**Kick-off: waterproof folding camera drone**

A rental firm that serves film crews, surveyors and rescue teams on the coast wants a waterproof hexacopter with a stabilised camera. Its customers are strangers to the aircraft. They land hard, put it down on the sea and return it wet. We should plan on 100 a year. It is a premium product: reliability comes before price, but not at any price.

What it must do:
- Fly 28 minutes without payload, at a mean draw of 660 W.
- Carry 1.5 kg under the belly on the firm's release. The release's rail takes four M3 screws from below, 24 mm apart across and 196 mm apart fore and aft.
- Weigh no more than 7 kg ready to fly, without payload.
- Fold, with propellers off, into a case 950 x 450 x 320 mm inside.
- Take off from and settle on fresh or salt water, floating within 10 degrees of level, payload included. If it capsizes, it must not flood.
- Survive a landing at 1 m/s with the payload.
- Let the camera look anywhere from straight down to the horizon.
- Work outdoors in the wet from -10 to 38 °C.

The firm owns a stock of 22.2 V, 8 Ah soft packs with XT60 plugs. Each is 50 wide, 64 high and 145 mm long, weighs 1.02 kg, and can vary or swell by 2 mm. Use them. Counter staff must change packs, propellers and feet without tools.

Motors, camera and flight electronics are bought in. We are a small workshop that builds drones by hand. We have no laminating shop, and at this volume we can't repay hardened moulds.

---

## What the sea and the customer ask

Energy: 660 W for 0.47 h is 310 Wh. One pack holds 22.2 x 8 = 178 Wh, so the aircraft needs two, and uses 87 % of them.

I work to a mass of 5.85 kg, or 7.35 kg with payload. The load cases are:
- **Full thrust:** about 24 N a rotor, an estimate to be tested. Six give 144 N against a weight of 72 N.
- **Landing at 1 m/s:** 7.35 x 1² / 2 = 3.7 J.
- **Afloat:** the hull stands in water, so both covers must seal below the waterline.

## Dry inside, wet outside

| Question | Chosen | Alternative | Why it loses |
|---|---|---|---|
| Keeping water out | One sealed hull; frame and motors run wet | Seal each unit | Soft packs, camera and six controllers each need a housing, and the packs' is opened daily |
| Getting into the hull | Closed shell, hatch in the tail, dome in the nose | Upper and lower shells | A pack change opens about 1 m of seam, against 0.42 m round the hatch |
| Folding | Four arms swing sideways toward two fixed ones | Arms fold down | 399 mm from pivot to rotor, hinged 242 mm up, ends 157 mm below ground |
| Packing the arms | The same | Unplugged arms | Three motor contacts an arm, handled wet |

The rotors stand 435 mm from the centre, which is also their distance from each other. Propellers of 406 mm leave 29 mm between tips. Power falls as diameter grows: propellers of 345 mm would take 670 x 406 / 345 = 788 W, and land after 24 minutes.

Each arm folds 55 degrees, not 60. If it lay parallel to the fixed arm, it would be only 31 mm away, and the motor mounts are 50 mm wide. At 55 degrees the motors lie 66 mm to the side.

## A hull that floats and breathes

The hull is rotationally moulded PA6 with a 2.5 mm wall. One split mould gives a shell without a seam, and the openings are routed afterwards. The gasket seats are skimmed flat, so that moulding error doesn't reach the seal.

Two foam floats, 90 mm in diameter and 305 long, displace up to 3.9 L. The hull displaces the rest. The floats sit well outboard to resist rolling, and come off on hook-and-loop. They are sawn from closed-cell polyethylene foam of 30 kg/m³, and weigh 0.12 kg in all. Foam of 150 kg/m³ would add 0.47 kg.

Each cover squeezes a 5 mm wide foam gasket from 3 to 2 mm under quarter-turn clips: six on the hatch, eight on the dome. The clips' rivet nuts have closed ends, so their threads don't leak.

The barometer needs outside air. Two breather tubes start at open, skirted vents in the hub and end near the hull's floor. If the craft capsizes, that end is above the water.

The nose face overhangs by 37 degrees. With the camera pointing straight down, its axis crosses that face 53 mm up from the foot; the opening runs from 27 to 161 mm.

## Arms that lock without a pin

The arms are bought carbon tubes, 16 x 14 mm. At the hub's edge, 24 N x 355 mm / 166 mm³ gives 51 MPa.

Two 2.5 mm carbon plates, 20 mm apart, hold all six. Each folding tube is bonded and cross-bolted into a nylon sleeve 19.9 mm high. The sleeve bears on both plates, so lift never loads the latch. The 0.1 mm of play over its 50 mm length becomes 0.8 mm at the rotor.

A bead on the sleeve snaps into a clip, one for open and one for folded. The clip should hold 2.5 N m without friction, an estimate to be tested. The motor's peak reaction is 0.68 N m.

The fixed tubes lie in aluminium half clamps at 38 and 72 mm from the centre. The outer pair carries 24 x 397 / 34 = 280 N.

## Torque at the rotors and the camera's tilt

| Axis | Needed | Available |
|---|---|---|
| Rotor, hover | At most 670 / 6 / 387 rad/s = 0.29 N m | 0.38 rated, 0.68 peak |
| Rotor, with payload | At most 0.29 x 7.35 / 5.85 = 0.36 N m | The same, so within the rating on the estimated draw, even if no power were lost as heat; motor heat to be tested |
| Rotor, full thrust | 0.29 x 24 / 9.6 x 0.8 = 0.58 N m, with a fifth of the power lost as heat | The same, within the peak |
| Gimbal tilt | 68 g, taken as 10 mm off axis: 0.007 N m | 0.025 rated |

The rotors are direct-drive outrunners on two ball bearings. Their stators are 15 mm long. At 10 mm they would be rated for only 0.25 N m, and a motor that overheats under a payload could drop the aircraft on someone. The gimbal comes complete with camera, motors and encoders, and hangs on four rubber dampers.

## Legs for strangers

Each leg snaps into a brace under the hull and pulls out by hand. Its root is 22 x 7 mm. At 45 MPa it bears 45 x 180 / 59 = 137 N at the foot. I estimate 1.1 J a leg before it yields, to be drop-tested.

The braces lie 196 mm apart to suit the release's rail, and hold its four nuts outside the sealed hull.

## Packs, power and heat

The packs slide through the hatch into slots 53 mm wide, which leaves 3 mm for swelling. A strap holds them against a padded stop.

Each pack has a 60 A fuse. Hover takes 670 / 22.2 = 30 A in all, so either pack can carry it. At full thrust a rotor takes 670 / 6 x (24 / 9.6)^1.5 / 22.2 = 20 A, and each pack gives 60 A for seconds, so the speed controllers are rated for 30 A. Each has a 25 A fuse, and sits on a heat sink whose fins stand out through the hull's shoulder. A fan cools the video link inside.

Eighteen motor leads rise through roof grommets and run inside the tubes, twelve of them past a pivot.

## Materials for a hundred a year

| Pieces | Material | Process | What it asks of the shape |
|---|---|---|---|
| Hull | PA6 | Rotational moulding, routing | Even wall |
| Dome | Acrylic | Drawn over a tool, routed | Sloping sides, rounded edges |
| Hatch, clips, legs, braces, sleeves, mounts, tray, cradle, bracket | PA12 | Powder printing, no tooling | Layers along the bending |
| Hub and motor plates | Bought carbon sheet | Drilled and routed under water, edges sealed | Flat |
| Posts; half clamps | 6061-T6 | Turned; milled | Plain bar sections |
| Heat sinks | 6063-T6 | Sawn from finned profile, milled | Straight fins |
| Floats; gaskets | Foam | Sawn; cut from sheet | Constant section |
| Power board | FR4 | Four heavy copper layers | Holes for 12 AWG leads |

Carbon sheet costs more than aluminium and wears our router's cutters, but saves 0.1 kg.

## Assembly and service

1. Fit nuts, heat sinks with controllers, grommets and gaskets to the hull.
2. Lay in the battery cradle, then bolt on the braces and push in the legs.
3. Wire the tray on the bench, slide it in at the nose and fix it from above.
4. Plug in the controllers through the hatch, then hang the gimbal through the nose.
5. Build the hub with its arms, screw it on, and fit mounts and motors.
6. Load the packs, close the covers, and add floats and propellers.

Packs, legs and propellers come off by hand. A failed speed controller is slow work, since its sink is bedded in sealant.

## Check against the brief

- **28 minutes at 660 W:** missed by 10 W on my estimate, so about 0.06 kg must come off; then to be tested, and without margin. The pieces add up to 5.65 kg; wires, solder and sealant add about 0.2 kg. I estimate 660 W for 5.2 kg on 345 mm propellers. Power rises with mass to the power 1.5 and falls as diameter grows, so this craft takes 660 x (5.85 / 5.2)^1.5 x 345 / 406 = 670 W, 10 W above the brief's figure. In 28 minutes that is 313 Wh, 88 % of the two packs.
- **7 kg:** met at 5.85 kg; to be weighed.
- **1.5 kg payload:** thrust is 144 / 72 = 2 times weight at 7.35 kg, as is customary, and hovering takes at most 0.36 N m of the motors' rated 0.38. Thrust and motor heat are to be tested. Where the rail goes, the braces clear the ground by 46 mm, about 30 as the legs give; the firm must say how tall release and load are.
- **Release's rail:** met, four M3 nuts at 24 x 196 mm.
- **Case:** met as drawn, about 926 x 400 x 282 mm.
- **Floating level:** estimated 5 degrees tail-down, 9 with a dense payload, since light floats and heavy motors put the centre of mass high. To be worked out again from weighed parts, then tested, with take-off and settling on water.
- **No flooding when capsized:** to be tested, once the slit grommet round the receiver's lead is bedded in sealant.
- **Landing at 1 m/s:** 4.4 J in four legs against 3.7 J, if the rotors still carry the weight. To be tested. One leg alone can't take it, so a tilted landing stays open: the legs must take more, or the firm must say whether a broken leg counts as surviving.
- **Camera, straight down to horizon:** met for the lens axis, looking ahead; to the sides the hull blocks the view, and the firm must say whether turning the aircraft will do. Picture corners are to be worked out from the lens's angle, then tested.
- **Packs:** met, two with XT60 plugs, and 3 mm spare across and 5 mm above for 2 mm of swelling.
- **No tools:** met for packs, legs and propellers.
- **-10 to 38 °C:** to be tested, above all the link's heat in the closed hull. Its inner temperature must first be worked out, from 21 W of electronics and the packs' own loss. Cold packs give less, and 28 minutes leaves 12 % spare, so their capacity at -10 °C must be measured.
- **Salt water:** to be tested. Carbon tubes and plates press on anodised clamps, posts and motors, so the craft needs rinsing and the posts a soak in salt water. As it comes back wet, these joints also need insulating layers, which aren't in the model yet.
- **100 a year, premium price:** not costed; parts and hours must be priced.

A 2.5 mm wall is thin for rotational moulding, and PA6 takes up water. I will section the first hulls and soak one.

design.py (build123d, millimetres) builds the pieces and their assembly, and ends with product, the parts list, where each made piece names the folder of its shop programs. Part 1 of 3:

FILE: design.py
"""Waterproof folding hexacopter with a gimbal camera behind a clear dome. +y is forward, +x starboard."""

import functools
import math

from build123d import *


# ---------------------------------------------------------------- hull
FLOOR_Z, ROOF_Z, WING_Z = 54, 208, 138
WALL = 2.5
TAIL_Y, TAIL_LEAN = -143, 9  # foot of the tail face; it leans forward
NOSE_Y, NOSE_LEAN = 133, 37  # foot of the nose face; it overhangs, so that the camera sees straight down
TAIL_EDGE, NOSE_EDGE, BROW_EDGE = 6, 7, 12  # rounding of the two faces, and of the nose's upper edge
SLOPE, SLOPE_X, SLOPE_TOE = 0.8, 52.6, 0.1  # the flat shoulders: fall, half width of the roof amidships, widening toward the nose


def slope_x(y, z):
    return SLOPE_X + SLOPE_TOE * y + (ROOF_Z - z) / SLOPE


def midship(y, floor, waist, tip_z, rounding):
    """A row of the stretch where roof and shoulders are flat."""
    return y, 0, floor, waist, (slope_x(y, tip_z), tip_z), (slope_x(y, ROOF_Z), ROOF_Z, rounding), (28, ROOF_Z), (14, ROOF_Z)


# y at the floor, forward lean, half width at the floor and at the waist, wing tip (x, z), shoulder (x, z, rounding), foot of the hump (x, z), crown (x, z)
HULL_ROWS = [
    (TAIL_Y, TAIL_LEAN, 77, 77.5, (77.5, 141), (77, 179, 17), (30, 180), (16, 180)),
    (-131, TAIL_LEAN, 77, 78, (79, 142), (76.5, 181, 17), (30, 182), (16, 182)),
    (-104, 6, 79, 81, (96, 147), (68, 184, 15), (30, 186), (16, 186)),
    (-82, 0, 80, 83, (107, 149), (62, 188, 13), (30, 189), (16, 189)),
    midship(-63, 81, 84, 149, 7),
    midship(-50, 82.5, 85.5, 147, 4),
    midship(-30, 84, 87, 147, 4),
    midship(66, 91.5, 94, 147, 4),
    midship(88, 93, 95.5, 147, 5),
    (104, 3, 95, 97, (143, 149), (66, 206, 8), (44, 210), (30, 218)),
    (110, 12, 96.5, 98.5, (106, 150), (86, 204, 15), (51, 211), (36, 230)),
    (114, 19, 97, 100, (102, 152), (98, 205, 20), (56, 212), (38, 240)),
    (117, 25, 97, 100, (102, 152), (99, 206, 20), (56, 212), (38, 239)),
    (120, 34, 97, 100, (102, 152), (98, 207, 20), (55, 212), (38, 220)),
    (NOSE_Y, NOSE_LEAN, 97, 100, (102, 152), (98, 206, 20), (54, 209), (38, 210)),
]

# ---------------------------------------------------------------- covers
HATCH_UP, HATCH, HATCH_R = 62.5, (126, 96), 12  # centre above the foot of the face; outline
HATCH_BAND = (111, 30, 1.5)
HATCH_OPENING, OPENING_R = (112, 82), 6
HATCH_RIM, HATCH_RIM_DEEP, HATCH_PLAY = 1.6, 7, 0.6  # locating rim
DOME_UP, DOME_FLANGE, DOME_FLANGE_R = 94, (168, 154), 16
DOME_OPENING, DOME_OPENING_R = (148, 134), 8
DOME_BASE, DOME_CREST, DOME_RISE, DOME_EDGE, DOME_ROOT = (146, 132), 116, 43, 9, 5  # inside of the bubble
DOME_SHEET, COVER_T = 3, 2.2  # the sheet, and what is left of it once formed; the hatch is as thick
GASKET_T, GASKET_SHUT, GASKET_W = 3, 2, 5  # soft sponge, free and squeezed, under the clips' noses
CLIP_D, CLIP_H, CLIP_REACH, CLIP_NOSE_D, CLIP_OFF, CLIP_SINK = 8.6, 8, 11.5, 5.6, 5, 2.8
CLIP_RAMP, CLIP_LAND = 18, 1.2  # the slope under a nose, and how far past its middle the flat begins
RIVET_D, RIVET_HEAD, RIVET_BULGE, RIVET_LONG, RIVET_THREAD = 5, (8, 0.8), (7, 1.2), 13, (4, 11.8)  # closed-end M3 rivet nut, as set
HATCH_CLIP_X, DOME_CLIP_X, DOME_CLIP_Y = 30, 44.5, 37
M3_CLEAR, M25_CLEAR, ST29_CLEAR, ST29_PILOT, ST22_CLEAR, ST22_PILOT = 3.4, 2.9, 3.2, 2.3, 2.5, 1.7

# ---------------------------------------------------------------- heat sinks, roof fittings, status light
SINK_AT = [(76, -29), (110, 18), (82, 58)]  # x and y on the starboard shoulder, for the rear, middle and front motor
FINS, FIN_T, FIN_PITCH, FIN_TOP, FIN_ROOT, FIN_LONG = 4, 1.5, 5, 12, 2, 22
SINK_NECK = (FINS - 1) * FIN_PITCH + FIN_T
SINK_FLANGE = (34, 26, 2)
SEALANT = 0.1
SINK_WINDOW, SINK_WINDOW_R = (FIN_LONG + 1.6, SINK_NECK + 1.6), 2
ESC = (44, 24, 9)
ESC_Z = -(WALL + SEALANT + SINK_FLANGE[2])
GROMMET_RING, GROMMET, GROMMET_BARB, GROMMET_GRIP = 16, (0, 8, 11, 2), 1, 0.25  # bore, hole, outside, lip; a waist is squeezed by the grip a side
PHASE_D, PHASE_PITCH = 1.9, 1.6  # each phase lead has a hole of its own, this far from the grommet's middle
BREATHER_AT, BREATHER_GROMMET = (25, -20), (3, 6, 9, 2)
VENT_AT, VENT_D, VENT_CAP, VENT_BARB = (5, -36), 5, (8, 3), (2.2, 5)  # each breather tube's open mouth faces down
VENT_BORE, VENT_SKIRT = 1.2, (5.2, 2)  # inside and depth of the skirt that keeps drops off the bore
SLOT_Y, SLOT, SLOT_COVER, SLOT_BOLTS, SLOT_SINK = -29, (8, 8), (29, 12, 6), 19, 1
RECEIVER_LEAD, SLOT_BORE = 3, 8  # the bore passes the lead's plug
LIGHT_AT, LIGHT_GROMMET, LIGHT, LIGHT_SPACER = (102, -28), (6, 10, 13, 1.5), (25, 25, 7), 2  # module and spacer

# ---------------------------------------------------------------- floats and legs
FLOAT_D, FLOAT_CORE, FLOAT_LONG = 90, 38, 305
FLOAT_AT, FLOAT_TOE, FLOAT_DIP = (136.5, 7, 91.5), 4.3, 1
FLOAT_STRIP = (2.6, 180, 25)
BRACES = {"Front": (95, 67, 32), "Rear": (-101, 55, 26)}  # y, half length, half the bolts' spacing
BRACE_W, BRACE_T, SOCKET_T, SOCKET_LONG, SOCKET_ROOF, BRACE_NUT_SEAT = 30, 8, 11.5, 28, 1.5, 6.5
PAYLOAD_SCREWS, PAYLOAD_TRAP, M3_TRAP = 24, 2.7, 5.9  # two nuts in each brace take the rail of a payload release; a nut's trap across the flats
LEG_FLAT, LEG_REACH, FOOT, LEG_KNEE, LEG_KNEE_T = 11, 51, (16, 15, 6.5), (41.5, 37), 4.5
LEG_W, LEG_T = 22, 7  # wide and thick at the root, so that sintered nylon bears a landing at 1 m/s with the payload
TENON_LONG, PRONG, BARB, BARB_LONG, BARB_FLANK, LEG_PLAY = 22, (17, 1.8), 1, 4, 55, 0.2

# ---------------------------------------------------------------- hub and arms
ROTOR_R, ARMS = 435, 6
POST_D, POST_H, POST_AT, POST_WASHER = 5, 20, (37.5, 35), (3.2, 10, 1.5)
POST_THREAD, POST_DRILLED = 7, 8.5  # blind from both ends, so that no water runs down a post
PLATE_T, HUB_GAP = 2.5, POST_H
HUB_Z = ROOF_Z + POST_WASHER[2] + POST_H
ARM_Z = HUB_Z + PLATE_T + HUB_GAP / 2
HUB_TOP = ARM_Z + HUB_GAP / 2 + PLATE_T
HUB_CORNERS, HUB_CORNER_R = [(78, 16), (68, 40), (44, 71), (17, 83)], 5
HUB_BORE, ACCESS_D, SINK_HEAD = 54, 7.5, 6.8
HUB_SIDE_WINDOW, HUB_END_WINDOW, HUB_ROUND_WINDOW = (55, 22, 22), (58, 24, 34), (52, 45, 12)
TUBE_D, TUBE_BORE, TUBE_END = 16, 14, 30  # the tube ends this far short of the motor's axis
FIXED_ROOT, CLAMP_AT = 30, (38, 72)
CLAMP, CLAMP_BOLTS, CLAMP_GAP, CLAMP_SEAT = (29, HUB_GAP / 2, 7), 23, 0.6, TUBE_D - 0.08  # the seats close on the tube before the plates meet their spacers
PIVOT_R, FOLD = 36, 55
SLEEVE_FROM, SLEEVE_TO, SLEEVE_W, SLEEVE_H, EAR_T, EAR_R, EAR_BORE, SLEEVE_BOLT = 10, 44, 21, HUB_GAP - 0.1, 3, 6, 5.1, 18
CATCH_R, CATCH_ANGLE, ARM_CLIP_SCREWS, ARM_CLIP_BOSS = 36, 22, (25.2, 41.8), (6.2, 13.3)  # from the pivot; a boss's diameter and distance from the arm's axis
BEAD_NECK, BEAD_HEAD, BEAD_FLANK, BEAD_TIP = 1.3, 2.2, 66, (1, 3.3)  # half widths; the flank's angle to the pull
JAW_ROOT, JAW_TIP, JAW_LONG, JAW_CATCH, JAW_PLAY, JAW_SLIT, JAW_ROOM = 2, 1.5, 10, 0.7, 0.25, 1, 1.1
CLIP_WALL, CLIP_BACK, CLIP_STANCE, ARM_CLIP_H = 1.2, 2.2, 6.2, HUB_GAP - 0.7
JAW_PRELOAD = 0.15  # the teeth stand this far up the bead's flanks, and so draw the sleeve against its stop

# ---------------------------------------------------------------- motor mounts: x runs outward from the motor's axis, z from the tube's
MOUNT_CORNERS = [(28, 13), (14, 25), (-14, 25), (-22, 17)]
MOUNT_LOW, MOUNT_TOP, MOTOR_PLATE_T = -7, 0.5, 1.5
MOUNT_WALL, MOUNT_FLOOR = 2, 1.2
MOUNT_PANEL = (20, 4.5, 0.4)  # sunk into each long side
MOUNT_SCREWS = [(23, 12), (-14, 19.5)]
GRIP_FROM, GRIP_TO, GRIP_W, GRIP_H, GRIP_LIP, GRIP_GAP, GRIP_BACK, NECK_W = -59, -29, 27, 21, 4, 0.5, 15, 21
GRIP_SCREWS, GRIP_SCREW_Y, GRIP_SEAT, GRIP_BOLT, GRIP_BOLT_SEAT, GRIP_NUT_SEAT = (-53, -35), 10.6, 6.5, -44, 9, 9
LEAD_WAY, LEAD_WAY_LONG, LEAD_ROOF = 11, 6.5, -3.2  # the phase leads leave under the neck, on its +y side
MOTOR_HOLES, MOTOR_TURN = (16, 19), 45  # 16 x 19 M3 motor foot
MOTOR_Z = MOUNT_TOP + MOTOR_PLATE_T

# ---------------------------------------------------------------- motors and propellers
BELL_D, BELL_LOW, BELL_TOP, BASE_D, BASE_H, SHAFT_D = 41.8, 4.5, 28.5, 38, 4.2, 4
BELL_SEAM, SEAM = 1.6, 0.3  # the line above the bell's lower rim; how deep such a line is
STATOR_D, STATOR_H, STATOR_Z, TEETH, AIR_GAP, BEARING_TUBE = 35, 15, 7, 12, 0.3, 12
BEARING, BEARING_Z = (4, 9, 4), (2, 20)  # 684
ADAPTER_D, ADAPTER_T, ADAPTER_SCREWS, HOOK_R, HOOK_LIP, HOOK_TOP, HOOK_ARC, BAYONET = 23, 1.2, 12, (8.6, 10.6), (6.6, 6.2), 8, 20, 40
KEY_R, KEY_ANGLE, KEY_D, KEY_TOP = 4.2, 45, 1.6, 6  # two pegs, before or behind the hooks by the adapter's hand
PROP_HUB_D, PROP_LOW, PROP_TOP = 24.5, 3.5, 14.5
# radius, chord, pitch angle, thickness, height of the leading edge
BLADE_ROWS = [(9, 12, 24, 5, 11.5), (23, 21, 25, 4.2, 12), (40, 34, 21, 3.3, 12.3), (59, 39, 17.5, 2.9, 12.3), (88, 35, 13.5, 2.5, 12), (124, 28, 10, 2, 11.7),
              (159, 22, 8, 1.6, 11.7), (188, 16, 6.5, 1.3, 11.8), (203, 8, 6, 0.9, 12)]
PROP_ANGLES = (32, 141, 44, 93, 145, 31)

# ---------------------------------------------------------------- satellite receiver
CASE_Y, CASE_D, CASE_H, CASE_SKIRT, CASE_BASE_D, CASE_FOOT, CASE_WALL = -50, 58, 18, 10, 54, (30, 3), 1.3
COWL_R, COWL_AT = 12.3, (25.5, 5.5)
RECEIVER, RECEIVER_LEAD_Z, CASE_NOTCH = (50, 12), 11, 5

# ---------------------------------------------------------------- inside the hull
TRAY_Z, TRAY_T, TRAY_W, TRAY_FROM, TRAY_TO, TRAY_LIP, TRAY_WALL = 160, 2.5, 100, -87, 101, 13, 2
TRAY_TOP = TRAY_Z + TRAY_T
TRAY_WINDOWS = [(84, 56, 0), (44, 96, -10)]  # width, length and y: the board's sockets are reached through them from the battery bay
STANDOFF, STUD_LONG, TRAY_BOSS_D, STANDOFF_TRAP, TRAY_RIB = (5.5, 40), 16, 11, 3, (3, 8)  # across the flats, length
STANDOFF_TOP = ROOF_Z - WALL - POST_WASHER[2]
STANDOFF_Z = STANDOFF_TOP - STANDOFF[1]
BOARD, BOARD_R, BOARD_Y, BOARD_HOLES, BOARD_Z = (64, 92, 2), 3, -10, (54, 82), 182  # it hangs face down, at this height
BOARD_PACK_Y, BOARD_PACK_X, BOARD_PACK_PAIR = -37, 11, 8.6  # the packs' wire pads
BOARD_ESC_X, BOARD_ESC_Y, BOARD_PAIR = 26.5, (-11, 21, 5), 5  # an XT30 socket for the rear, middle and front controller of each side
BOARD_WIRE_HOLES = (3.75, 1.8)  # for 12 AWG, and for an XT30's pins
BOARD_PLUG_Y, BOARD_PLUG_X = 41, (-14.4, -4.8, 4.8, 14.4)  # link, fan, power module, gimbal
CONTROLLER, CONTROLLER_Y = (57, 39, 17), 62
PORT, PORT_X, PORT_Z, LIGHT_PORT_X = (5, 2, 4), (3, 9, 15), (13.5, 8), 12  # sockets in its front face: the speed controllers' above, the receiver's and the light's below
LINK, LINK_Y, LINK_Z = (68, 48, 21), 66, 122  # it stands on edge: its back, and its middle
LINK_SINK, LINK_FINS = (49, 44, 8), (13, 1, 4, 1.5)  # number, thickness, pitch, base
POWER_MODULE, POWER_MODULE_Y = (40, 28, 11), 81
ANTENNA, ANTENNA_AT, ANTENNA_TILT, CHEEK_LEAN, CHEEK_TOE = (8, 40, 2), (98, 189, 174), 30, 3.6, 0.4  # inside the flat cheeks of the nose
FAN, FAN_T, FAN_HOLES = 30, 10, 24
XT60, XT60_PINS, XT60_FLANGE, XT60_SCREWS, XT60_GRIP = (16, 16, 8), 7.2, (28, 3), 22, 16  # panel socket; the plug stands this far out of it
XT60_AT, BULKHEAD = (20, 154), (74, 8)  # x and z
PACK, PACK_AT, PACK_R, PACK_PLAY = (50, 145, 64), (26.3, -16), 4, 2.5  # so far forward that the hull floats only a little tail-down; the strap draws them to the rib, so the play lies at the rails
PACK_Z, PACK_HEADROOM, PACK_PAD = 76.5, 5, (100, 29, 3)  # just above the hatch's sill; the pad lies before the packs
PACK_FELT = (66, 6, 6)  # under each hold-down, squeezed to the headroom; its foam back gives way to a tall or swollen pack
PACK_REAR, PACK_FRONT, HOLD_DOWN_Z = PACK_AT[1] - PACK[1] / 2, PACK_AT[1] + PACK[1] / 2, PACK_Z + PACK[2] + PACK_HEADROOM
CRADLE_T, CRADLE_RAIL, CRADLE_STOP, CRADLE_WEB_X, CRADLE_FOOT, CRADLE_SEAT = 1.6, 8, (2.5, 35), 29, (12, 8), 4.5
STRAP, STRAP_Z, STRAP_BAR = (20, 1.5), 92, (59.5, -74)
PULL_LOOP = (20, 12, 1)
BRACKET_T, BRACKET_FOOT, BRACKET_POST, BRACKET_X, BRACKET_Z, DECK_Z, DECK_T = 3, (17, 5), (10, 14, 28), 43, (152, 170), 199, 2
DAMPERS, DAMPER = (72, 54), (7, 13, 11)  # spacing; neck, belly, height

# ---------------------------------------------------------------- gimbal, measured from the crossing of its axes
GIMBAL_AT = (0, 165, 133)
CAMERA_X, CAMERA_D, LENS_D, GLASS_D, LENS_OUT = -14, 50, 45, 38, 33
CAMERA_VENT = (23, 24.3, 38)  # the slot over the lens barrel: its two radii, and half its angle
TILT_D, TILT_FROM, TILT_SEAM, TILT_TO = 24, 12.5, 25, 35
ROLL_D, ROLL_FACE, ROLL_BACK, PAN_D, PAN_LOW, PAN_FACE, GIMBAL_BOX, RUN_GAP = 28, -40, -52, 30, 42, 47, (52, 52, 13), 0.4
GIMBAL_STATOR, GIMBAL_MAGNETS, GIMBAL_BEARING, GIMBAL_POCKET = (9, 16, 4), (16.6, 19, 5.8), (3, 7, 3), (19.8, 8)
EAR_Z = DECK_Z - DAMPER[2] - GIMBAL_AT[2]

# ---------------------------------------------------------------- frames that pieces are placed in
UP = (Align.CENTER, Align.CENTER, Align.MIN)
DOWN = (Align.CENTER, Align.CENTER, Align.MAX)
SIDES = (1, -1)
FLIP = Rot(180, 0, 0)
TAIL = Plane((0, TAIL_Y, FLOOR_Z), (1, 0, 0), (0, -math.cos(math.radians(TAIL_LEAN)), math.sin(math.radians(TAIL_LEAN))))
NOSE = Plane((0, NOSE_Y, FLOOR_Z), (-1, 0, 0), (0, math.cos(math.radians(NOSE_LEAN)), -math.sin(math.radians(NOSE_LEAN))))
HATCH_FACE = TAIL.location * Pos(0, HATCH_UP)
DOME_FACE = NOSE.location * Pos(0, DOME_UP)


def shoulder(side, x, y):
    """A place on the flat shoulder: x along the hull, y up the slope, z outward."""
    z = ROOF_Z - SLOPE * (x - slope_x(y, ROOF_Z))
    return Plane((side * x, y, z), (0, side, side * SLOPE * SLOPE_TOE), (side * SLOPE, -SLOPE * SLOPE_TOE, 1)).location


def clip_spots(cover, along_top, along_side):
    """Clips round a cover, each with its nose (+x) toward the cover."""
    x, y = cover[0] / 2 + CLIP_OFF, cover[1] / 2 + CLIP_OFF
    return [Pos(u, s * y) * Rot(0, 0, -90 * s) for s in SIDES for u in along_top] + [Pos(s * x, v) * Rot(0, 0, 90 + 90 * s) for s in SIDES for v in along_side]


def corners(x, y):
    return [(u * x, v * y) for u in SIDES for v in SIDES]


def spot(place, *at):
    return (place * Pos(*at)).position


def way(place, *along):
    return spot(place, *along) - place.position


HATCH_CLIPS = clip_spots(HATCH, (-HATCH_CLIP_X, HATCH_CLIP_X), (0,))
DOME_CLIPS = clip_spots(DOME_FLANGE, (-DOME_CLIP_X, DOME_CLIP_X), (-DOME_CLIP_Y, DOME_CLIP_Y))
CLIPS = [HATCH_FACE * p for p in HATCH_CLIPS] + [DOME_FACE * p for p in DOME_CLIPS]
ARM_SINKS = [(1, 1), (1, 2), (-1, 2), (-1, 1), (-1, 0), (1, 0)]  # side and station of each arm's speed controller
SINKS = [shoulder(side, *SINK_AT[n]) for side, n in ARM_SINKS]
LIGHT_PLACE = shoulder(1, *LIGHT_AT)
ARM = [Pos(0, 0, ARM_Z) * Rot(0, 0, 360 / ARMS * k) for k in range(ARMS)]  # from starboard, anticlockwise
FIXED, FOLDS = (0, 3), {1: -1, 2: 1, 4: -1, 5: 1}  # each folding arm, and the way that it swings
PIVOT = {k: ARM[k] * Pos(PIVOT_R, 0) for k in FOLDS}
SLEEVES = [PIVOT[k] * Rot(90 + 90 * s, 0, 0) for k, s in FOLDS.items()]  # each folds toward its -y
CATCH = Rot(0, 0, CATCH_ANGLE) * Pos(CATCH_R, 0)  # on a sleeve; y is the way that its bead moves into the clip
ARM_CLIPS = SLEEVES + [place * Rot(0, 0, -FOLD) * FLIP for place in SLEEVES]  # four hold the arms open, four hold them folded
ARM_CLIP_HOLES = [Pos(spot(clip, x, ARM_CLIP_BOSS[1])) for clip in ARM_CLIPS for x in ARM_CLIP_SCREWS]
CLAMPS = [ARM[k] * Pos(x, 0) for k in FIXED for x in CLAMP_AT]
CLAMP_HOLES = [clamp * Pos(0, s * CLAMP_BOLTS / 2) for clamp in CLAMPS for s in SIDES]
CROSS_BOLTS = [ARM[k] * Pos(CLAMP_AT[0], 0) for k in FIXED]  # through the inner clamp and the tube: it sets the motor upright
TIP = [arm * Pos(ROTOR_R, 0) for arm in ARM]
MOTOR = [tip * Pos(0, 0, MOTOR_Z) for tip in TIP]
ROTOR = [Pos(motor.position) * Rot(0, 0, angle) for motor, angle in zip(MOTOR, PROP_ANGLES)]
HANDS = [1 if k % 2 else -1 for k in range(ARMS)]  # 1: anticlockwise from above
MOTOR_SCREWS = [Rot(0, 0, MOTOR_TURN + 90 * n) * Pos(MOTOR_HOLES[n % 2] / 2, 0) for n in range(4)]
PLATE_SCREWS = [(x, s * y) for x, y in MOUNT_SCREWS for s in SIDES]
GRIP_HOLES = [(x, s * GRIP_SCREW_Y) for x in GRIP_SCREWS for s in SIDES]
POSTS = corners(*POST_AT)
GROMMETS = [tuple(spot(arm, GROMMET_RING, 0))[:2] for arm in ARM]
BREATHERS = [(s * BREATHER_AT[0], BREATHER_AT[1]) for s in SIDES]
SLOT_HOLES = [(s * SLOT_BOLTS / 2, SLOT_Y) for s in SIDES]
BRACE_HOLES = [(s * x, y) for y, _, x in BRACES.values() for s in SIDES]
LEGS = [Pos(s * half, y) * Rot(0, 0, 90 - 90 * s) for y, half, _ in BRACES.values() for s in SIDES]
FLOATS = [Pos(s * FLOAT_AT[0], *FLOAT_AT[1:]) * Rot(0, 0, -s * FLOAT_TOE) * Rot(-FLOAT_DIP, 0, 0) for s in SIDES]
BOARD_SCREWS = [(x, BOARD_Y + y) for x, y in corners(BOARD_HOLES[0] / 2, BOARD_HOLES[1] / 2)]
DAMPER_SPOTS = corners(DAMPERS[0] / 2, DAMPERS[1] / 2)
BOARD_PLACE = Pos(0, BOARD_Y, BOARD_Z + BOARD[2]) * Rot(0, 180, 0)
PACK_PADS = [[(s * BOARD_PACK_X + pole * BOARD_PACK_PAIR / 2, BOARD_PACK_Y) for pole in SIDES] for s in SIDES]  # on the board: plus and minus of the port pack, then of the starboard one
SOCKETS = [Pos(s * XT60_AT[0], TRAY_FROM, XT60_AT[1]) for s in SIDES]
SOCKET_SCREWS = [socket * Pos(s * XT60_SCREWS / 2, 0) * Rot(90, 0, 0) for socket in SOCKETS for s in SIDES]
BRACKET_SCREWS = [Pos(s * BRACKET_X, TRAY_TO, z) * Rot(-90, 0, 0) for s in SIDES for z in BRACKET_Z]
PAYLOAD_NUTS = [(s * PAYLOAD_SCREWS / 2, y) for y, _, _ in BRACES.values() for s in SIDES]
VENTS = [(s * VENT_AT[0], VENT_AT[1]) for s in SIDES]
ANTENNAS = [Pos(s * ANTENNA_AT[0], *ANTENNA_AT[1:]) * Rot(0, 0, s * CHEEK_TOE) * Rot(0, -s * (90 + CHEEK_LEAN), 0) * Rot(0, 0, -ANTENNA_TILT) for s in SIDES]  # crossed, seen from the side
LINK_PLACE = Pos(0, LINK_Y, LINK_Z) * Rot(-90, 0, 0)
LINK_SINK_PLACE = LINK_PLACE * Pos(0, 0, LINK[2])
FAN_PLACE = LINK_SINK_PLACE * Pos(0, 0, LINK_SINK[2])
GIMBAL = Pos(*GIMBAL_AT)
PAN_MOTOR, ROLL_MOTOR, TILT_MOTOR = Pos(0, 0, PAN_FACE), Plane.XZ.offset(-ROLL_FACE).location, Plane.YZ.offset(TILT_FROM).location  # z runs into the stator's housing
GIMBAL_MOTORS = [GIMBAL * place for place in (PAN_MOTOR, ROLL_MOTOR, TILT_MOTOR)]


# ================================================================ hull
def hull_ring(row):
    """The corners of a section, from the keel up the starboard side and round. The skin rounds each corner from the middles of its legs."""
    y, lean, floor, waist, tip, (*edge, rounding), foot, crown = row

    def point(x, z):
        return Vector(x, y + (z - FLOOR_Z) * math.tan(math.radians(lean)), z)

    def toward(a, b, far):
        return a + (b - a) * min(far / (b - a).length, 0.72)

    tip, edge, foot, crown = point(*tip), point(*edge), point(*foot), point(*crown)
    cove = min(26, 0.6 * (tip.X - waist))
    half = [point(floor - 34, FLOOR_Z), point(floor, FLOOR_Z), point(waist, FLOOR_Z + 30), point(waist, WING_Z - 26), point(waist + cove, WING_Z - 13 + cove / 2),
            point(tip.X + cove / 13, min(WING_Z, tip.Z - 8)), tip, toward(tip, edge, 8), toward(edge, tip, 2 * rounding), edge, toward(edge, foot, 2 * rounding), foot, crown]
    half = [point(20, FLOOR_Z), *half, point(crown.X / 2, crown.Z)]
    return half + [Vector(-p.X, p.Y, p.Z) for p in half[::-1]]


def round_about(ring):
    return zip(ring[-1:] + ring, ring, ring[1:] + ring)


def drawn_in(ring, inward, inset):
    """An end section moved toward its middle, within its face. inset: a function of the way that it moves."""
    moved = []
    for a, point, b in round_about(ring):
        mean = ((point - a).cross(inward).normalized() + (b - point).cross(inward).normalized()) / 2
        moved.append(point + mean.normalized() * (inset(mean.normalized()) / math.sqrt(mean.length)))
    return moved


def patches(net):
    """The 3 x 3 poles of the patch round each corner of the net, row by row."""
    between = [net[0], *([(a + b) / 2 for a, b in zip(before, after)] for before, after in zip(net[1:-2], net[2:-1])), net[-1]]
    return [list(zip(*[[((a + p) / 2, p, (p + b) / 2) for a, p, b in round_about(ring)] for ring in rings])) for rings in zip(between, net[1:], between[1:])]


def inner_net(net, wall):
    """The net of the inner skin: each corner moves to where the facets round it meet, each of them one wall further in."""
    inner = [[p - TAIL.z_dir * wall for p in net[0]]]
    for before, ring, after in zip(net, net[1:], net[2:]):
        inner.append([])
        for (a, point, b), behind, ahead in zip(round_about(ring), before, after):
            facets = [leg.cross(run).normalized() for leg in (point - a, b - point) for run in (point - behind, ahead - point)]
            shift = Vector()
            for _ in range(5):
                shift += sum((facet * (wall - shift.dot(facet)) for facet in facets), Vector()) / len(facets)
            inner[-1].append(point + shift)
    return inner + [[p - NOSE.z_dir * wall for p in net[-1]]]


@functools.cache
def hull_body(wall=0):
    """The hull as a solid, or the room inside that wall: a smooth skin of patches within the rows' corners, closed by the two flat faces."""
    rings = [hull_ring(row) for row in HULL_ROWS]
    tail = drawn_in(rings[0], -TAIL.z_dir, lambda way: TAIL_EDGE)
    nose = drawn_in(rings[-1], NOSE.z_dir, lambda way: NOSE_EDGE + (BROW_EDGE - NOSE_EDGE) * max(0, -way.dot(NOSE.y_dir)) ** 2)
    rows = patches(inner_net([tail, *rings, nose], wall) if wall else [tail, *rings, nose])
    ends = [Face(Wire([Edge.make_bezier(*poles[end]) for poles in rows[end]])) for end in (0, -1)]
    return Solid(Shell([Face.make_bezier_surface(poles) for row in rows for poles in row] + ends))


def make_hull():
    """One closed shell from a split mould, its openings cut afterwards."""
    with BuildPart() as cuts:
        for face, opening, radius, clips in ((HATCH_FACE, HATCH_OPENING, OPENING_R, HATCH_CLIPS), (DOME_FACE, DOME_OPENING, DOME_OPENING_R, DOME_CLIPS)):
            with BuildSketch(Plane(face)):
                RectangleRounded(*opening, radius)
                with Locations(*clips):
                    Circle(RIVET_D / 2)
            extrude(amount=WALL + 0.5, both=True)
        with BuildSketch(*map(Plane, SINKS)):
            RectangleRounded(*SINK_WINDOW, SINK_WINDOW_R)
        with BuildSketch(Plane(LIGHT_PLACE)):
            Circle(LIGHT_GROMMET[1] / 2)
        with BuildSketch(Plane.XY.offset(ROOF_Z)):
            for spots, d in ((POSTS, M3_CLEAR), (GROMMETS, GROMMET[1]), (BREATHERS, BREATHER_GROMMET[1]), (SLOT_HOLES, RIVET_D)):
                with Locations(*spots):
                    Circle(d / 2)
            with Locations((0, SLOT_Y)):
                RectangleRounded(*SLOT, SINK_WINDOW_R)
        with BuildSketch(Plane.XY.offset(FLOOR_Z)):
            with Locations(*BRACE_HOLES):
                Circle(M3_CLEAR / 2)
        extrude(amount=WALL + 1, both=True)
    with BuildPart() as hull:
        add(hull_body())
        add(hull_body(WALL), mode=Mode.SUBTRACT)
        add(cuts.part, mode=Mode.SUBTRACT)
    return hull.part


# ================================================================ covers
def dome_form(grow, base):
    """The dome's forming tool on a base plate (length, width, thickness), or the same grown by the sheet."""
    half = DOME_BASE[1] / 2
    radius = (half ** 2 + DOME_RISE ** 2) / (2 * DOME_RISE)
    lean = (DOME_BASE[0] - DOME_CREST) / 2 / DOME_RISE
    side, low, high = DOME_BASE[0] / 2 + grow * math.hypot(1, lean), -base[2], DOME_RISE + 10
    with BuildPart() as form:
        with BuildSketch(Plane.YZ):
            with Locations((0, DOME_RISE - radius)):
                Circle(radius + grow)
        extrude(amount=DOME_BASE[0], both=True)
        with BuildSketch(Plane.XZ):
            Polygon((lean * low - side, low), (side - lean * low, low), (side - lean * high, high), (lean * high - side, high), align=None)
        extrude(amount=DOME_BASE[1], both=True, mode=Mode.INTERSECT)
        fillet([e for e in form.edges() if e.bounding_box().max.Z > DOME_RISE / 2 and abs(e.center().X) > 1], DOME_EDGE + grow)
        with Locations((0, 0, low)):
            Box(base[0], base[1], grow - low, align=UP)
        plate = form.faces().filter_by(Plane.XY).sort_by(Axis.Z)[-1]
        fillet(plate.inner_wires()[0].edges(), DOME_ROOT - grow)
    return form.part


def make_dome():
    base = (DOME_FLANGE[0] + 20, DOME_FLANGE[1] + 20)
    outside, inside = dome_form(COVER_T, (*base, 8)), dome_form(0, (*base, 10))
    with BuildPart() as dome:
        add(outside)
        add(inside, mode=Mode.SUBTRACT)
        with BuildSketch(Plane.XY.offset(-1)):
            RectangleRounded(*DOME_FLANGE, DOME_FLANGE_R)
        extrude(amount=2 * DOME_RISE, mode=Mode.INTERSECT)
    return dome.part


def make_hatch():
    rim = [size - 2 * HATCH_PLAY for size in HATCH_OPENING]
    with BuildPart() as hatch:
        with BuildSketch():
            RectangleRounded(*HATCH, HATCH_R)
        extrude(amount=COVER_T)
        chamfer(hatch.edges().group_by(Axis.Z)[-1], 0.6)  # the clips ride up this edge
        with Locations((0, 0, COVER_T)):
            Box(*HATCH_BAND, align=UP)
        with BuildSketch():
            RectangleRounded(*rim, OPENING_R)
            RectangleRounded(rim[0] - 2 * HATCH_RIM, rim[1] - 2 * HATCH_RIM, OPENING_R - HATCH_RIM, mode=Mode.SUBTRACT)
            Rectangle(rim[0] - HATCH_RIM, HATCH_RIM)  # ribs
            with GridLocations(2 * HATCH_CLIP_X, 0, 2, 1):
                Rectangle(HATCH_RIM, rim[1] - HATCH_RIM)
        extrude(amount=-HATCH_RIM_DEEP)
        chamfer(hatch.faces().sort_by(Axis.Z)[0].outer_wire().edges(), 0.6)
    return hatch.part


def gasket(outline, radius):
    with BuildPart() as ring:
        with BuildSketch():
            RectangleRounded(*outline, radius)
            RectangleRounded(*(size - 2 * GASKET_W for size in outline), radius - GASKET_W, mode=Mode.SUBTRACT)
        extrude(amount=GASKET_T)
    return ring.part


def make_hatch_gasket():
    return gasket(HATCH, HATCH_R)


def make_dome_gasket():
    return gasket(DOME_FLANGE, DOME_FLANGE_R)


def make_cover_clip():
    """A quarter-turn lever on the head of a rivet nut. Turned clockwise, its nose rides up over the cover's rim; its screw is set to a light drag, and locked."""
    under = GASKET_SHUT + COVER_T
    with BuildPart() as clip:
        with BuildSketch(Plane.XY.offset(under)):
            nose = CLIP_REACH - CLIP_NOSE_D / 2
            taper = math.asin((CLIP_D - CLIP_NOSE_D) / 2 / nose)
            flank = [(x + d / 2 * math.sin(taper), d / 2 * math.cos(taper)) for x, d in ((0, CLIP_D), (nose, CLIP_NOSE_D))]
            Polygon(*[(x, -y) for x, y in flank], *flank[::-1], align=None)
            with Locations((nose, 0)):
                Circle(CLIP_NOSE_D / 2)
        extrude(amount=CLIP_H - under)
        with BuildSketch(Plane.YZ):  # the ramp meets the cover while the gasket is still free
            Polygon((CLIP_LAND, under), (-CLIP_D, under + (CLIP_D + CLIP_LAND) * math.tan(math.radians(CLIP_RAMP))), (-CLIP_D, under), align=None)
        extrude(amount=2 * CLIP_REACH, mode=Mode.SUBTRACT)
        with Locations((0, 0, CLIP_H)):
            Cylinder(CLIP_D / 2, CLIP_H - RIVET_HEAD[1], align=DOWN)
            CounterBoreHole(3.3 / 2, 5.9 / 2, CLIP_SINK)
    return clip.part


def make_rivet_nut():
    """Set from outside in a bed of sealant; its closed end lets no water down the thread. z = 0 is the hull's skin."""
    shank, head, bulge, fold = RIVET_D / 2, RIVET_HEAD[0] / 2, RIVET_BULGE[0] / 2, RIVET_BULGE[1]
    with BuildPart() as rivet:
        with BuildSketch(Plane.XZ):
            Polygon((0, -RIVET_LONG), (shank - 0.4, -RIVET_LONG), (shank, 0.4 - RIVET_LONG), (shank, -WALL - fold), (bulge, -WALL - 0.7 * fold), (bulge, -WALL - 0.3 * fold), (bulge - 0.4, -WALL),
                    (shank, -WALL), (shank, 0), (head, 0), (head, RIVET_HEAD[1]), (1.9, RIVET_HEAD[1]), (1.9, -RIVET_THREAD[0]), (3 / 2, -RIVET_THREAD[0]), (3 / 2, -RIVET_THREAD[1]),
                    (0, -RIVET_THREAD[1]), align=None)
        revolve(axis=Axis.Z)
    return rivet.part


# ================================================================ fittings of the hull
def sink_profile():
    """The extruded section, across the fins: y and z, with z = 0 on the hull's skin."""
    half, neck, top = SINK_FLANGE[1] / 2, SINK_NECK / 2, ESC_Z + SINK_FLANGE[2]
    fins = []
    for n in range(FINS):
        y = neck - n * FIN_PITCH
        fins += [(y, FIN_ROOT), (y, FIN_TOP), (y - FIN_T, FIN_TOP), (y - FIN_T, FIN_ROOT)]
    return [(-half, ESC_Z), (half, ESC_Z), (half, top), (neck, top), *fins[1:-1], (-neck, top), (-half, top)]


def make_heat_sink():
    with BuildPart() as sink:
        with BuildSketch(Plane.YZ):
            Polygon(*sink_profile(), align=None)
        extrude(amount=SINK_FLANGE[0] / 2, both=True)
        with Locations(*[(s * (FIN_LONG / 2 + 5), 0, ESC_Z + SINK_FLANGE[2]) for s in SIDES]):
            Box(10, SINK_FLANGE[1], 2 * FIN_TOP, align=UP, mode=Mode.SUBTRACT)  # leaves the sealing flange all round
    return sink.part


def grommet(bore, hole, outside, lip):
    """z = 0 is the hull's outer skin; the conical inner lip is pushed through."""
    with BuildPart() as ring:
        with BuildSketch(Plane.XZ) as section:
            Polygon((bore / 2, -WALL - lip), (hole / 2, -WALL - lip), (hole / 2 + GROMMET_BARB, -WALL), (hole / 2 + GROMMET_GRIP, -WALL), (hole / 2 + GROMMET_GRIP, 0),
                    (outside / 2, 0), (outside / 2, lip), (bore / 2, lip), align=None)
            fillet(section.vertices().group_by(Axis.X)[-1].sort_by(Axis.Y)[-1], lip * 0.6)
        revolve(axis=Axis.Z)
    return ring.part


def make_lead_grommet():
    plug = grommet(*GROMMET)
    with BuildPart() as seal:
        add(plug)
        with PolarLocations(PHASE_PITCH, 3, 180):
            Hole(PHASE_D / 2)
    return seal.part


def make_light_grommet():
    """A blind grommet: its clear skin is the status light's window."""
    ring = grommet(*LIGHT_GROMMET)
    with BuildPart() as window:
        add(ring)
        with Locations((0, 0, LIGHT_GROMMET[3])):
            Cylinder(LIGHT_GROMMET[0] / 2, 1, align=DOWN)
    return window.part


def make_slot_cover():
    with BuildPart() as cover:
        with BuildSketch():
            RectangleRounded(*SLOT_COVER[:2], 3)
        extrude(amount=SLOT_COVER[2])
        chamfer(cover.edges().group_by(Axis.Z)[-1], 0.8)
        with GridLocations(SLOT_BOLTS, 0, 2, 1):
            Cylinder(RIVET_HEAD[0] / 2 + 0.2, RIVET_HEAD[1], align=UP, mode=Mode.SUBTRACT)
        with Locations((0, 0, SLOT_COVER[2])):
            CounterSinkHole(SLOT_BORE / 2, SLOT_BORE / 2 + 0.4, counter_sink_angle=90)
            with GridLocations(SLOT_BOLTS, 0, 2, 1):
                CounterBoreHole(M3_CLEAR / 2, 6.2 / 2, SLOT_SINK)
    return cover.part


def make_slot_grommet():
    """Slit, so that it is laid round the receiver's lead once the plug is through. z = 0 is the cover's top."""
    with BuildPart() as bung:
        Cylinder(SLOT_BORE / 2 + GROMMET_GRIP, SLOT_COVER[2] - 1, align=DOWN)
        Cylinder(SLOT_BORE / 2 + 1, 1.5, align=UP)
        fillet(bung.edges().group_by(Axis.Z)[-1], 0.9)
        Hole(RECEIVER_LEAD / 2)
    return bung.part


def make_breather_vent():
    """Pressed up into the lower hub plate (z = 0); the tube goes on its barb. It is open right through, so that the barometer follows the outside air at once.
    The tube's other end lies at the hull's floor, which is above the water if the craft capsizes."""
    with BuildPart() as vent:
        Cylinder(VENT_CAP[0] / 2, VENT_CAP[1], align=DOWN)
        chamfer(vent.edges().group_by(Axis.Z)[0], 0.6)
        Cylinder(VENT_D / 2 + 0.045, PLATE_T, align=UP)
        chamfer(vent.edges().group_by(Axis.Z)[-1], 0.3)
        Cylinder(VENT_BARB[0] / 2, PLATE_T + VENT_BARB[1], align=UP)
        Hole(VENT_BORE / 2)
        with Locations((0, 0, -VENT_CAP[1])):
            Cylinder(VENT_SKIRT[0] / 2, VENT_SKIRT[1], align=UP, mode=Mode.SUBTRACT)
    return vent.part


def make_light_spacer():
    with BuildPart() as spacer:
        with BuildSketch():
            RectangleRounded(*LIGHT[:2], 3)
            Circle(LIGHT_GROMMET[2] / 2 + 1, mode=Mode.SUBTRACT)
        extrude(amount=-LIGHT_SPACER)
    return spacer.part


def make_float():
    with BuildPart() as tube:
        with BuildSketch(Plane.XZ):
            Circle(FLOAT_D / 2)
            Circle(FLOAT_CORE / 2, mode=Mode.SUBTRACT)
        extrude(amount=FLOAT_LONG / 2, both=True)
    return tube.part


def make_float_core():
    with BuildPart() as core:
        with BuildSketch(Plane.XZ):
            Circle(FLOAT_CORE / 2)
        extrude(amount=FLOAT_LONG / 2, both=True)
    return core.part


def brace(half, bolt):
    """Bolted under the floor (z = 0), with sealant round its bolts; each end is a closed socket for a leg's tenon, with windows for its barbs."""
    socket, slot = min(SOCKET_LONG, half - bolt - 4), LEG_T + 2 * LEG_PLAY
    with BuildPart() as bar:
        Box(2 * half, BRACE_W, BRACE_T, align=DOWN)
        with Locations(*[(s * (half - socket / 2), 0) for s in SIDES]):
            Box(socket, BRACE_W, SOCKET_T, align=DOWN)
        with Locations(*[(s * (half - (TENON_LONG + LEG_PLAY) / 2), 0, -SOCKET_ROOF) for s in SIDES]):
            Box(TENON_LONG + LEG_PLAY, LEG_W + 2 * LEG_PLAY, slot, align=DOWN, mode=Mode.SUBTRACT)
        chamfer([e for e in bar.edges().filter_by(Axis.Z) if abs(e.center().X) > half - 0.1 and abs(e.center().Y) < BRACE_W / 2 - 0.1], 0.8)
        with Locations(*[(s * (half - TENON_LONG + BARB_LONG / 2 + LEG_PLAY), 0, -SOCKET_ROOF) for s in SIDES]):
            Box(BARB_LONG + 4 * LEG_PLAY, BRACE_W, slot, align=DOWN, mode=Mode.SUBTRACT)
        with GridLocations(2 * bolt, 0, 2, 1):
            Hole(M3_CLEAR / 2)
            with Locations((0, 0, -BRACE_NUT_SEAT)):  # room for a socket on the nut
                Cylinder(9 / 2, SOCKET_T, align=DOWN, mode=Mode.SUBTRACT)
        with GridLocations(PAYLOAD_SCREWS, 0, 2, 1):
            Hole(M3_CLEAR / 2)
        with BuildSketch():  # the hull shuts the payload's nuts in their traps
            with GridLocations(PAYLOAD_SCREWS, 0, 2, 1):
                RegularPolygon(M3_TRAP / 2, 6, major_radius=False)
        extrude(amount=-PAYLOAD_TRAP, mode=Mode.SUBTRACT)
    return bar.part


def make_front_brace():
    return brace(*BRACES["Front"][1:])


def make_rear_brace():
    return brace(*BRACES["Rear"][1:])


def make_leg():
    """x = 0 is the end of the brace, z = 0 the ground. The bow thins and narrows toward the foot, as its moment falls; a firm pull frees its barbs."""
    top, lap, half, toe = FLOOR_Z - SOCKET_ROOF - LEG_PLAY, LEG_KNEE_T / math.sqrt(2), LEG_W / 2, LEG_REACH + FOOT[0]
    crest = BARB_LONG - TENON_LONG
    plan = [(-TENON_LONG, half - 0.3), (crest - 1, half + BARB), (crest, half + BARB), (crest + BARB / math.tan(math.radians(BARB_FLANK)), half), (LEG_FLAT, half), (LEG_REACH, FOOT[1] / 2), (toe, FOOT[1] / 2)]
    with BuildPart() as leg:
        with BuildSketch(Plane.XZ):
            with BuildLine():
                Polyline((LEG_FLAT, top - LEG_T), (-TENON_LONG, top - LEG_T), (-TENON_LONG, top), (LEG_FLAT + 1, top))
                ThreePointArc((LEG_FLAT + 1, top), LEG_KNEE, (LEG_REACH + LEG_KNEE_T, FOOT[2]))
                Polyline((LEG_REACH + LEG_KNEE_T, FOOT[2]), (toe, FOOT[2]), (toe, 0), (LEG_REACH, 0))
                ThreePointArc((LEG_REACH, 0), (LEG_KNEE[0] - lap, LEG_KNEE[1] - lap), (LEG_FLAT, top - LEG_T))
            make_face()
        extrude(amount=LEG_W, both=True)
        with BuildSketch():
            Polygon(*[(x, -y) for x, y in plan], *plan[::-1], align=None)
            with Locations(*[(PRONG[0] / 2 - TENON_LONG, s * (half - PRONG[1] - 0.7)) for s in SIDES]):  # frees the two prongs
                Rectangle(PRONG[0], 1.4, mode=Mode.SUBTRACT)
        extrude(amount=FLOOR_Z, mode=Mode.INTERSECT)
    return leg.part


# ================================================================ hub and arms
def make_post():
    """Tapped M3 from both ends: four carry the hub, four are the arms' pivots."""
    with BuildPart() as post:
        Cylinder(POST_D / 2, POST_H, align=UP)
        chamfer(post.edges().filter_by(GeomType.CIRCLE), 0.3)
        with Locations(Pos(), Pos(0, 0, POST_H) * FLIP):
            Cylinder(2.5 / 2, POST_DRILLED, align=UP, mode=Mode.SUBTRACT)
            Cylinder(3 / 2, POST_THREAD, align=UP, mode=Mode.SUBTRACT)
    return post.part


def hub_holes():
    """Centre and diameter of the screw holes that both hub plates have."""
    sets = ((PIVOT.values(), M3_CLEAR), (ARM_CLIP_HOLES, ST29_CLEAR), (CLAMP_HOLES + CROSS_BOLTS, M25_CLEAR))
    return [((place.position.X, place.position.Y), d) for places, d in sets for place in places]


def hub_plate(post_hole, ends):
    """The two plates take all six arms' bending."""
    half = HUB_CORNERS + [(-x, y) for x, y in HUB_CORNERS[::-1]]
    with BuildPart() as plate:
        with BuildSketch() as outline:
            Polygon(*half, *[(-x, -y) for x, y in half], align=None)
            fillet(outline.vertices(), HUB_CORNER_R)
            Circle(HUB_BORE / 2, mode=Mode.SUBTRACT)
            with Locations(*[(s * HUB_SIDE_WINDOW[0], 0) for s in SIDES]):
                RectangleRounded(*HUB_SIDE_WINDOW[1:], 4, mode=Mode.SUBTRACT)
            with Locations(*[(0, s * HUB_END_WINDOW[0]) for s in ends]):
                RectangleRounded(*HUB_END_WINDOW[1:], 4, mode=Mode.SUBTRACT)
            with Locations(*corners(*HUB_ROUND_WINDOW[:2])):
                Circle(HUB_ROUND_WINDOW[2] / 2, mode=Mode.SUBTRACT)
            for at, d in hub_holes() + [(at, post_hole) for at in POSTS]:
                with Locations(at):
                    Circle(d / 2, mode=Mode.SUBTRACT)
        extrude(amount=PLATE_T)
    return plate.part


def make_lower_hub_plate():
    blank = hub_plate(M3_CLEAR, SIDES)
    with BuildPart() as plate:
        add(blank)
        with Locations(*[(x, y, PLATE_T) for x, y in POSTS]):
            CounterSinkHole(M3_CLEAR / 2, SINK_HEAD / 2, counter_sink_angle=90)  # flush, so that the arms swing over the screws
        with Locations(*VENTS):
            Hole(VENT_D / 2)
    return plate.part


def make_upper_hub_plate():
    return hub_plate(ACCESS_D, (1,))


def make_half_clamp():
    """Lies flat; the tube's axis is z. Its whole back bears on a hub plate."""
    with BuildPart() as clamp:
        with BuildSketch():
            with Locations((0, CLAMP_GAP / 2)):
                Rectangle(CLAMP[0], CLAMP[1] - CLAMP_GAP / 2, align=(Align.CENTER, Align.MIN))
            Circle(CLAMP_SEAT / 2, mode=Mode.SUBTRACT)
        extrude(amount=CLAMP[2] / 2, both=True)
        with Locations(Plane.XZ.offset(-CLAMP[1]).rotated((180, 0, 0))):
            with GridLocations(CLAMP_BOLTS / 2, 0, 3, 1):
                Hole(M25_CLEAR / 2)
    return clamp.part


def on_flank(x):
    """A point on the flank behind a bead's head, so far from its middle."""
    return x, (x - BEAD_NECK) / math.tan(math.radians(BEAD_FLANK))

def make_pivot_sleeve():
    """Two ears turn on the pivot post, and the leads pass between them. The socket bears on both hub plates, and so passes them the rotor's lift;
    the tube is bonded into it, and pinned by a cross bolt. A bead on each side snaps into an arm clip."""
    head = on_flank(BEAD_HEAD)
    bead = [(BEAD_NECK, -5), on_flank(BEAD_NECK), head, (BEAD_HEAD, head[1] + 0.4), BEAD_TIP]
    with BuildPart() as sleeve:
        with BuildSketch(Plane.YZ.offset(SLEEVE_FROM)):
            RectangleRounded(SLEEVE_W, SLEEVE_H, 3)
        extrude(amount=SLEEVE_TO - SLEEVE_FROM)
        with BuildSketch():
            with Locations(CATCH):
                Polygon(*bead, *[(-x, y) for x, y in bead[::-1]], align=None)
            mirror(about=Plane.XZ)
        extrude(amount=SLEEVE_H / 2 - 1, both=True)
        with BuildSketch(Plane.YZ.offset(SLEEVE_FROM)):
            Circle(TUBE_D / 2 + 0.1)
        extrude(amount=SLEEVE_TO, mode=Mode.SUBTRACT)
        chamfer(sleeve.faces().sort_by(Axis.X)[-1].inner_wires()[0].edges(), 0.5)
        with BuildSketch(Plane.XY.offset(SLEEVE_H / 2 - EAR_T), Plane.XY.offset(-SLEEVE_H / 2)):
            Circle(EAR_R)
            Polygon((0, -EAR_R), (SLEEVE_FROM, -EAR_R - 1.5), (SLEEVE_FROM, EAR_R + 1.5), (0, EAR_R), align=None)
            Circle(EAR_BORE / 2, mode=Mode.SUBTRACT)
        extrude(amount=EAR_T)
        with Locations((SLEEVE_BOLT, 0, 0)):
            Cylinder(M25_CLEAR / 2, 2 * SLEEVE_W, rotation=(90, 0, 0), mode=Mode.SUBTRACT)
    return sleeve.part


def make_arm_clip():
    """Drawn about the arm's pivot. Two bosses, screwed between the plates, stop the sleeve; two jaws spring in behind its bead.
    They run together at their roots, so that a pull doesn't curl them open"""
    tooth, inside, root = BEAD_HEAD - JAW_CATCH, BEAD_HEAD + JAW_PLAY, JAW_SLIT / 2 + JAW_ROOT
    tip, leg, back = inside + JAW_TIP, root + JAW_ROOM, JAW_LONG + CLIP_BACK
    flank = [(x, y + JAW_PRELOAD) for x, y in map(on_flank, (inside, tooth))]
    jaw = [(JAW_SLIT / 2, JAW_LONG), (inside, 2), *flank, (tooth, -0.3), (BEAD_HEAD, -1.3), (tip - 0.4, -1.3), (tip, 1.2), (root, JAW_LONG)]
    bosses = [(x, ARM_CLIP_BOSS[1]) for x in ARM_CLIP_SCREWS]
    inner, outer = (spot(CATCH.inverse(), *at).Y + 1.5 for at in bosses)
    with BuildPart() as clip:
        with BuildSketch() as spring:
            with Locations(CATCH):
                Polygon((-CLIP_STANCE - CLIP_WALL, inner), (-CLIP_STANCE, inner), (-leg, JAW_LONG), (leg, JAW_LONG), (CLIP_STANCE, outer), (CLIP_STANCE + CLIP_WALL, outer),
                        (leg + CLIP_WALL, JAW_LONG + 0.4), (root - 0.7, back), (0.7 - root, back), (-leg - CLIP_WALL, JAW_LONG + 0.4), align=None)
                Polygon(*jaw, align=None)
                Polygon(*[(-x, y) for x, y in jaw[::-1]], align=None)
            fillet(spring.vertices().sort_by_distance(spot(CATCH, 0, JAW_LONG))[:4], 0.4)
        extrude(amount=ARM_CLIP_H / 2, both=True)
        with BuildSketch():
            with Locations(*bosses):
                Circle(ARM_CLIP_BOSS[0] / 2)
            Rectangle(3 * SLEEVE_TO, SLEEVE_W, mode=Mode.SUBTRACT)
        extrude(amount=HUB_GAP / 2, both=True)
        with Locations(*bosses):
            Cylinder(ST29_PILOT / 2, HUB_GAP, mode=Mode.SUBTRACT)
    return clip.part


def arm_tube(root, cross_bolt):
    """Roll-wrapped carbon tube, supplied cut and drilled for a bolt at each end; x = 0 is the hub's centre."""
    with BuildPart() as tube:
        with BuildSketch(Plane.YZ.offset(root)):
            Circle(TUBE_D / 2)
            Circle(TUBE_BORE / 2, mode=Mode.SUBTRACT)
        extrude(amount=ROTOR_R - TUBE_END - root)
        with Locations(Pos(ROTOR_R + GRIP_BOLT, 0), cross_bolt):
            Cylinder(2.7 / 2, 2 * TUBE_D, mode=Mode.SUBTRACT)
    return tube.part


def mount_outline():
    with BuildSketch(mode=Mode.PRIVATE) as outline:
        Polygon(*MOUNT_CORNERS, *[(x, -y) for x, y in MOUNT_CORNERS[::-1]], align=None)
        fillet(outline.vertices(), 3)
    return outline.sketch


def grip_half(side, lip):
    """The upper (1) or lower (-1) half of the sleeve on the tube's tip, ribbed between its screws."""
    half, high = GRIP_W / 2, GRIP_H / 2
    section = [(-half, GRIP_GAP / 2), (half, GRIP_GAP / 2), (half, GRIP_SEAT), (GRIP_BACK / 2, GRIP_SEAT), (4.5, high), (-4.5, high), (-GRIP_BACK / 2, GRIP_SEAT), (-half, GRIP_SEAT)]
    ribs = [(-half, GRIP_SEAT), (half, GRIP_SEAT), (half - 3, high), (3 - half, high)]
    with BuildPart(mode=Mode.PRIVATE) as grip:
        with BuildSketch(Plane.YZ.offset(GRIP_FROM)):
            Polygon(*[(side * y, side * z) for y, z in section], align=None)
        extrude(amount=GRIP_TO - GRIP_FROM)
        with BuildSketch(*[Plane.YZ.offset(x) for x in (GRIP_FROM, GRIP_BOLT - 5.5, GRIP_BOLT + 3.5, GRIP_TO - 2)]):
            Polygon(*[(side * y, side * z) for y, z in ribs], align=None)
        extrude(amount=2)
        if lip:
            with BuildSketch(Plane.XZ):
                Polygon((GRIP_FROM - lip, high), (GRIP_FROM - lip, GRIP_SEAT), (GRIP_FROM, GRIP_SEAT - 3), (GRIP_FROM, high), align=None)
            extrude(amount=GRIP_BACK / 2, both=True)
        with BuildSketch(Plane.YZ.offset(-TUBE_END)):
            Circle(TUBE_D / 2)
        extrude(amount=GRIP_FROM, mode=Mode.SUBTRACT)
        with BuildSketch(Plane.YZ.offset(-TUBE_END)):
            Circle(TUBE_BORE / 2)
        extrude(amount=2, mode=Mode.SUBTRACT)
        with Locations((GRIP_BOLT, 0)):
            Cylinder(M25_CLEAR / 2, 2 * GRIP_H, mode=Mode.SUBTRACT)
    return grip.part


def make_motor_mount():
    """A shallow tray under the motor plate, on a neck that grows out of the upper half of the sleeve."""
    rear, grip, outline = MOUNT_CORNERS[-1][0], grip_half(1, GRIP_LIP), mount_outline()
    with BuildPart() as mount:
        with BuildSketch(Plane.XY.offset(MOUNT_LOW)):
            add(outline)
        extrude(amount=MOUNT_TOP - MOUNT_LOW)
        chamfer(mount.edges().group_by(Axis.Z)[0], 0.6)
        with Locations(*[(0, s * MOUNT_CORNERS[1][1], (MOUNT_LOW + MOUNT_TOP) / 2) for s in SIDES]):
            Box(MOUNT_PANEL[0], 2 * MOUNT_PANEL[2], MOUNT_PANEL[1], mode=Mode.SUBTRACT)
        with BuildSketch(Plane.XY.offset(MOUNT_LOW + MOUNT_FLOOR)):
            add(outline)
            offset(amount=-MOUNT_WALL)
            with Locations(*PLATE_SCREWS):
                Circle(3, mode=Mode.SUBTRACT)
            with Locations((MOUNT_SCREWS[1][0], 0)):  # a solid bar from the neck to the two nearer screws
                Rectangle(GRIP_W, 2 * GRIP_W, align=(Align.MAX, Align.CENTER), mode=Mode.SUBTRACT)
        extrude(amount=-MOUNT_LOW, mode=Mode.SUBTRACT)
        with BuildSketch(Plane.XZ):
            Polygon((GRIP_TO + 0.3, MOUNT_LOW), (rear, MOUNT_LOW), (rear, MOUNT_TOP), (rear - 0.3, MOUNT_TOP), (rear - 0.3, MOTOR_Z + 0.5), (GRIP_TO + 4.5, MOTOR_Z + 0.5),
                    (GRIP_TO, GRIP_H / 2), (GRIP_TO - 1, GRIP_H / 2), (GRIP_TO - 1, GRIP_GAP / 2), (GRIP_TO + 0.3, GRIP_GAP / 2), align=None)
        extrude(amount=NECK_W / 2, both=True)
        add(grip)
        with Locations((-TUBE_END, -LEAD_WAY / 2, LEAD_ROOF)):
            Box(LEAD_WAY_LONG, NECK_W, GRIP_H, align=(Align.MIN, Align.MIN, Align.MAX), mode=Mode.SUBTRACT)
        Cylinder(5, 2 * GRIP_H, mode=Mode.SUBTRACT)  # drain
        with Locations(*[(x, y, MOUNT_TOP) for x, y in PLATE_SCREWS]):
            Cylinder(ST22_PILOT / 2, 2 * GRIP_H, align=DOWN, mode=Mode.SUBTRACT)
        with Locations(*GRIP_HOLES):
            Cylinder(ST22_CLEAR / 2, 2 * GRIP_H, mode=Mode.SUBTRACT)
        with Locations((GRIP_BOLT, 0, GRIP_BOLT_SEAT)):
            Cylinder(5.2 / 2, 2, align=UP, mode=Mode.SUBTRACT)
    return mount.part


def make_mount_cap():
    grip = grip_half(-1, 0)
    with BuildPart() as cap:
        add(grip)
        with Locations(*GRIP_HOLES):
            Cylinder(ST22_PILOT / 2, 2 * GRIP_H, mode=Mode.SUBTRACT)
        with BuildSketch(Plane.XY.offset(-GRIP_NUT_SEAT)):  # the nut lies in a trap
            with Locations((GRIP_BOLT, 0)):
                RegularPolygon(5.3 / 2, 6, major_radius=False)
        extrude(amount=-2, mode=Mode.SUBTRACT)
        with Locations((GRIP_TO, 0, 0)):
            Box(2 * (TUBE_END + GRIP_TO), LEAD_WAY, TUBE_D, mode=Mode.SUBTRACT)
    return cap.part


def make_motor_plate():
    outline = mount_outline()
    with BuildPart() as plate:
        with BuildSketch():
            add(outline)
            Circle(4, mode=Mode.SUBTRACT)
            with Locations(*MOTOR_SCREWS):
                Circle(M3_CLEAR / 2, mode=Mode.SUBTRACT)
            with Locations(*PLATE_SCREWS):
                Circle(ST22_CLEAR / 2, mode=Mode.SUBTRACT)
        extrude(amount=MOTOR_PLATE_T)
    return plate.part


# ================================================================ motors and propellers (bought)
def sector(inner, outer, start, end, low, high):
    """Part of a ring about z, between two angles."""
    with BuildPart(mode=Mode.PRIVATE) as part:
        with BuildSketch(Plane.XZ.rotated((0, 0, min(start, end)))):
            Polygon((inner, low), (outer, low), (outer, high), (inner, high), align=None)
        revolve(axis=Axis.Z, revolution_arc=abs(end - start))
    return part.part


def make_motor_base():
    window = sector(13, BASE_D, -30, 30, 1.4, BASE_H + 1)
    with BuildPart() as base:
        Cone(BASE_D / 2 - 1, BASE_D / 2 + 0.5, BASE_H, align=UP)
        with PolarLocations(0, 4):
            add(window, mode=Mode.SUBTRACT)
        Cylinder(BEARING_TUBE / 2, BEARING_Z[1] + BEARING[2], align=UP)
        Cylinder(BEARING[1] / 2 - 0.8, BELL_TOP, align=UP, mode=Mode.SUBTRACT)
        Cylinder(BEARING[1] / 2, BEARING_Z[0] + BEARING[2], align=UP, mode=Mode.SUBTRACT)
        with Locations((0, 0, BEARING_Z[1])):
            Cylinder(BEARING[1] / 2, BEARING[2], align=UP, mode=Mode.SUBTRACT)
        with Locations(*MOTOR_SCREWS):
            Cylinder(3 / 2, BASE_H, align=UP, mode=Mode.SUBTRACT)
    return base.part
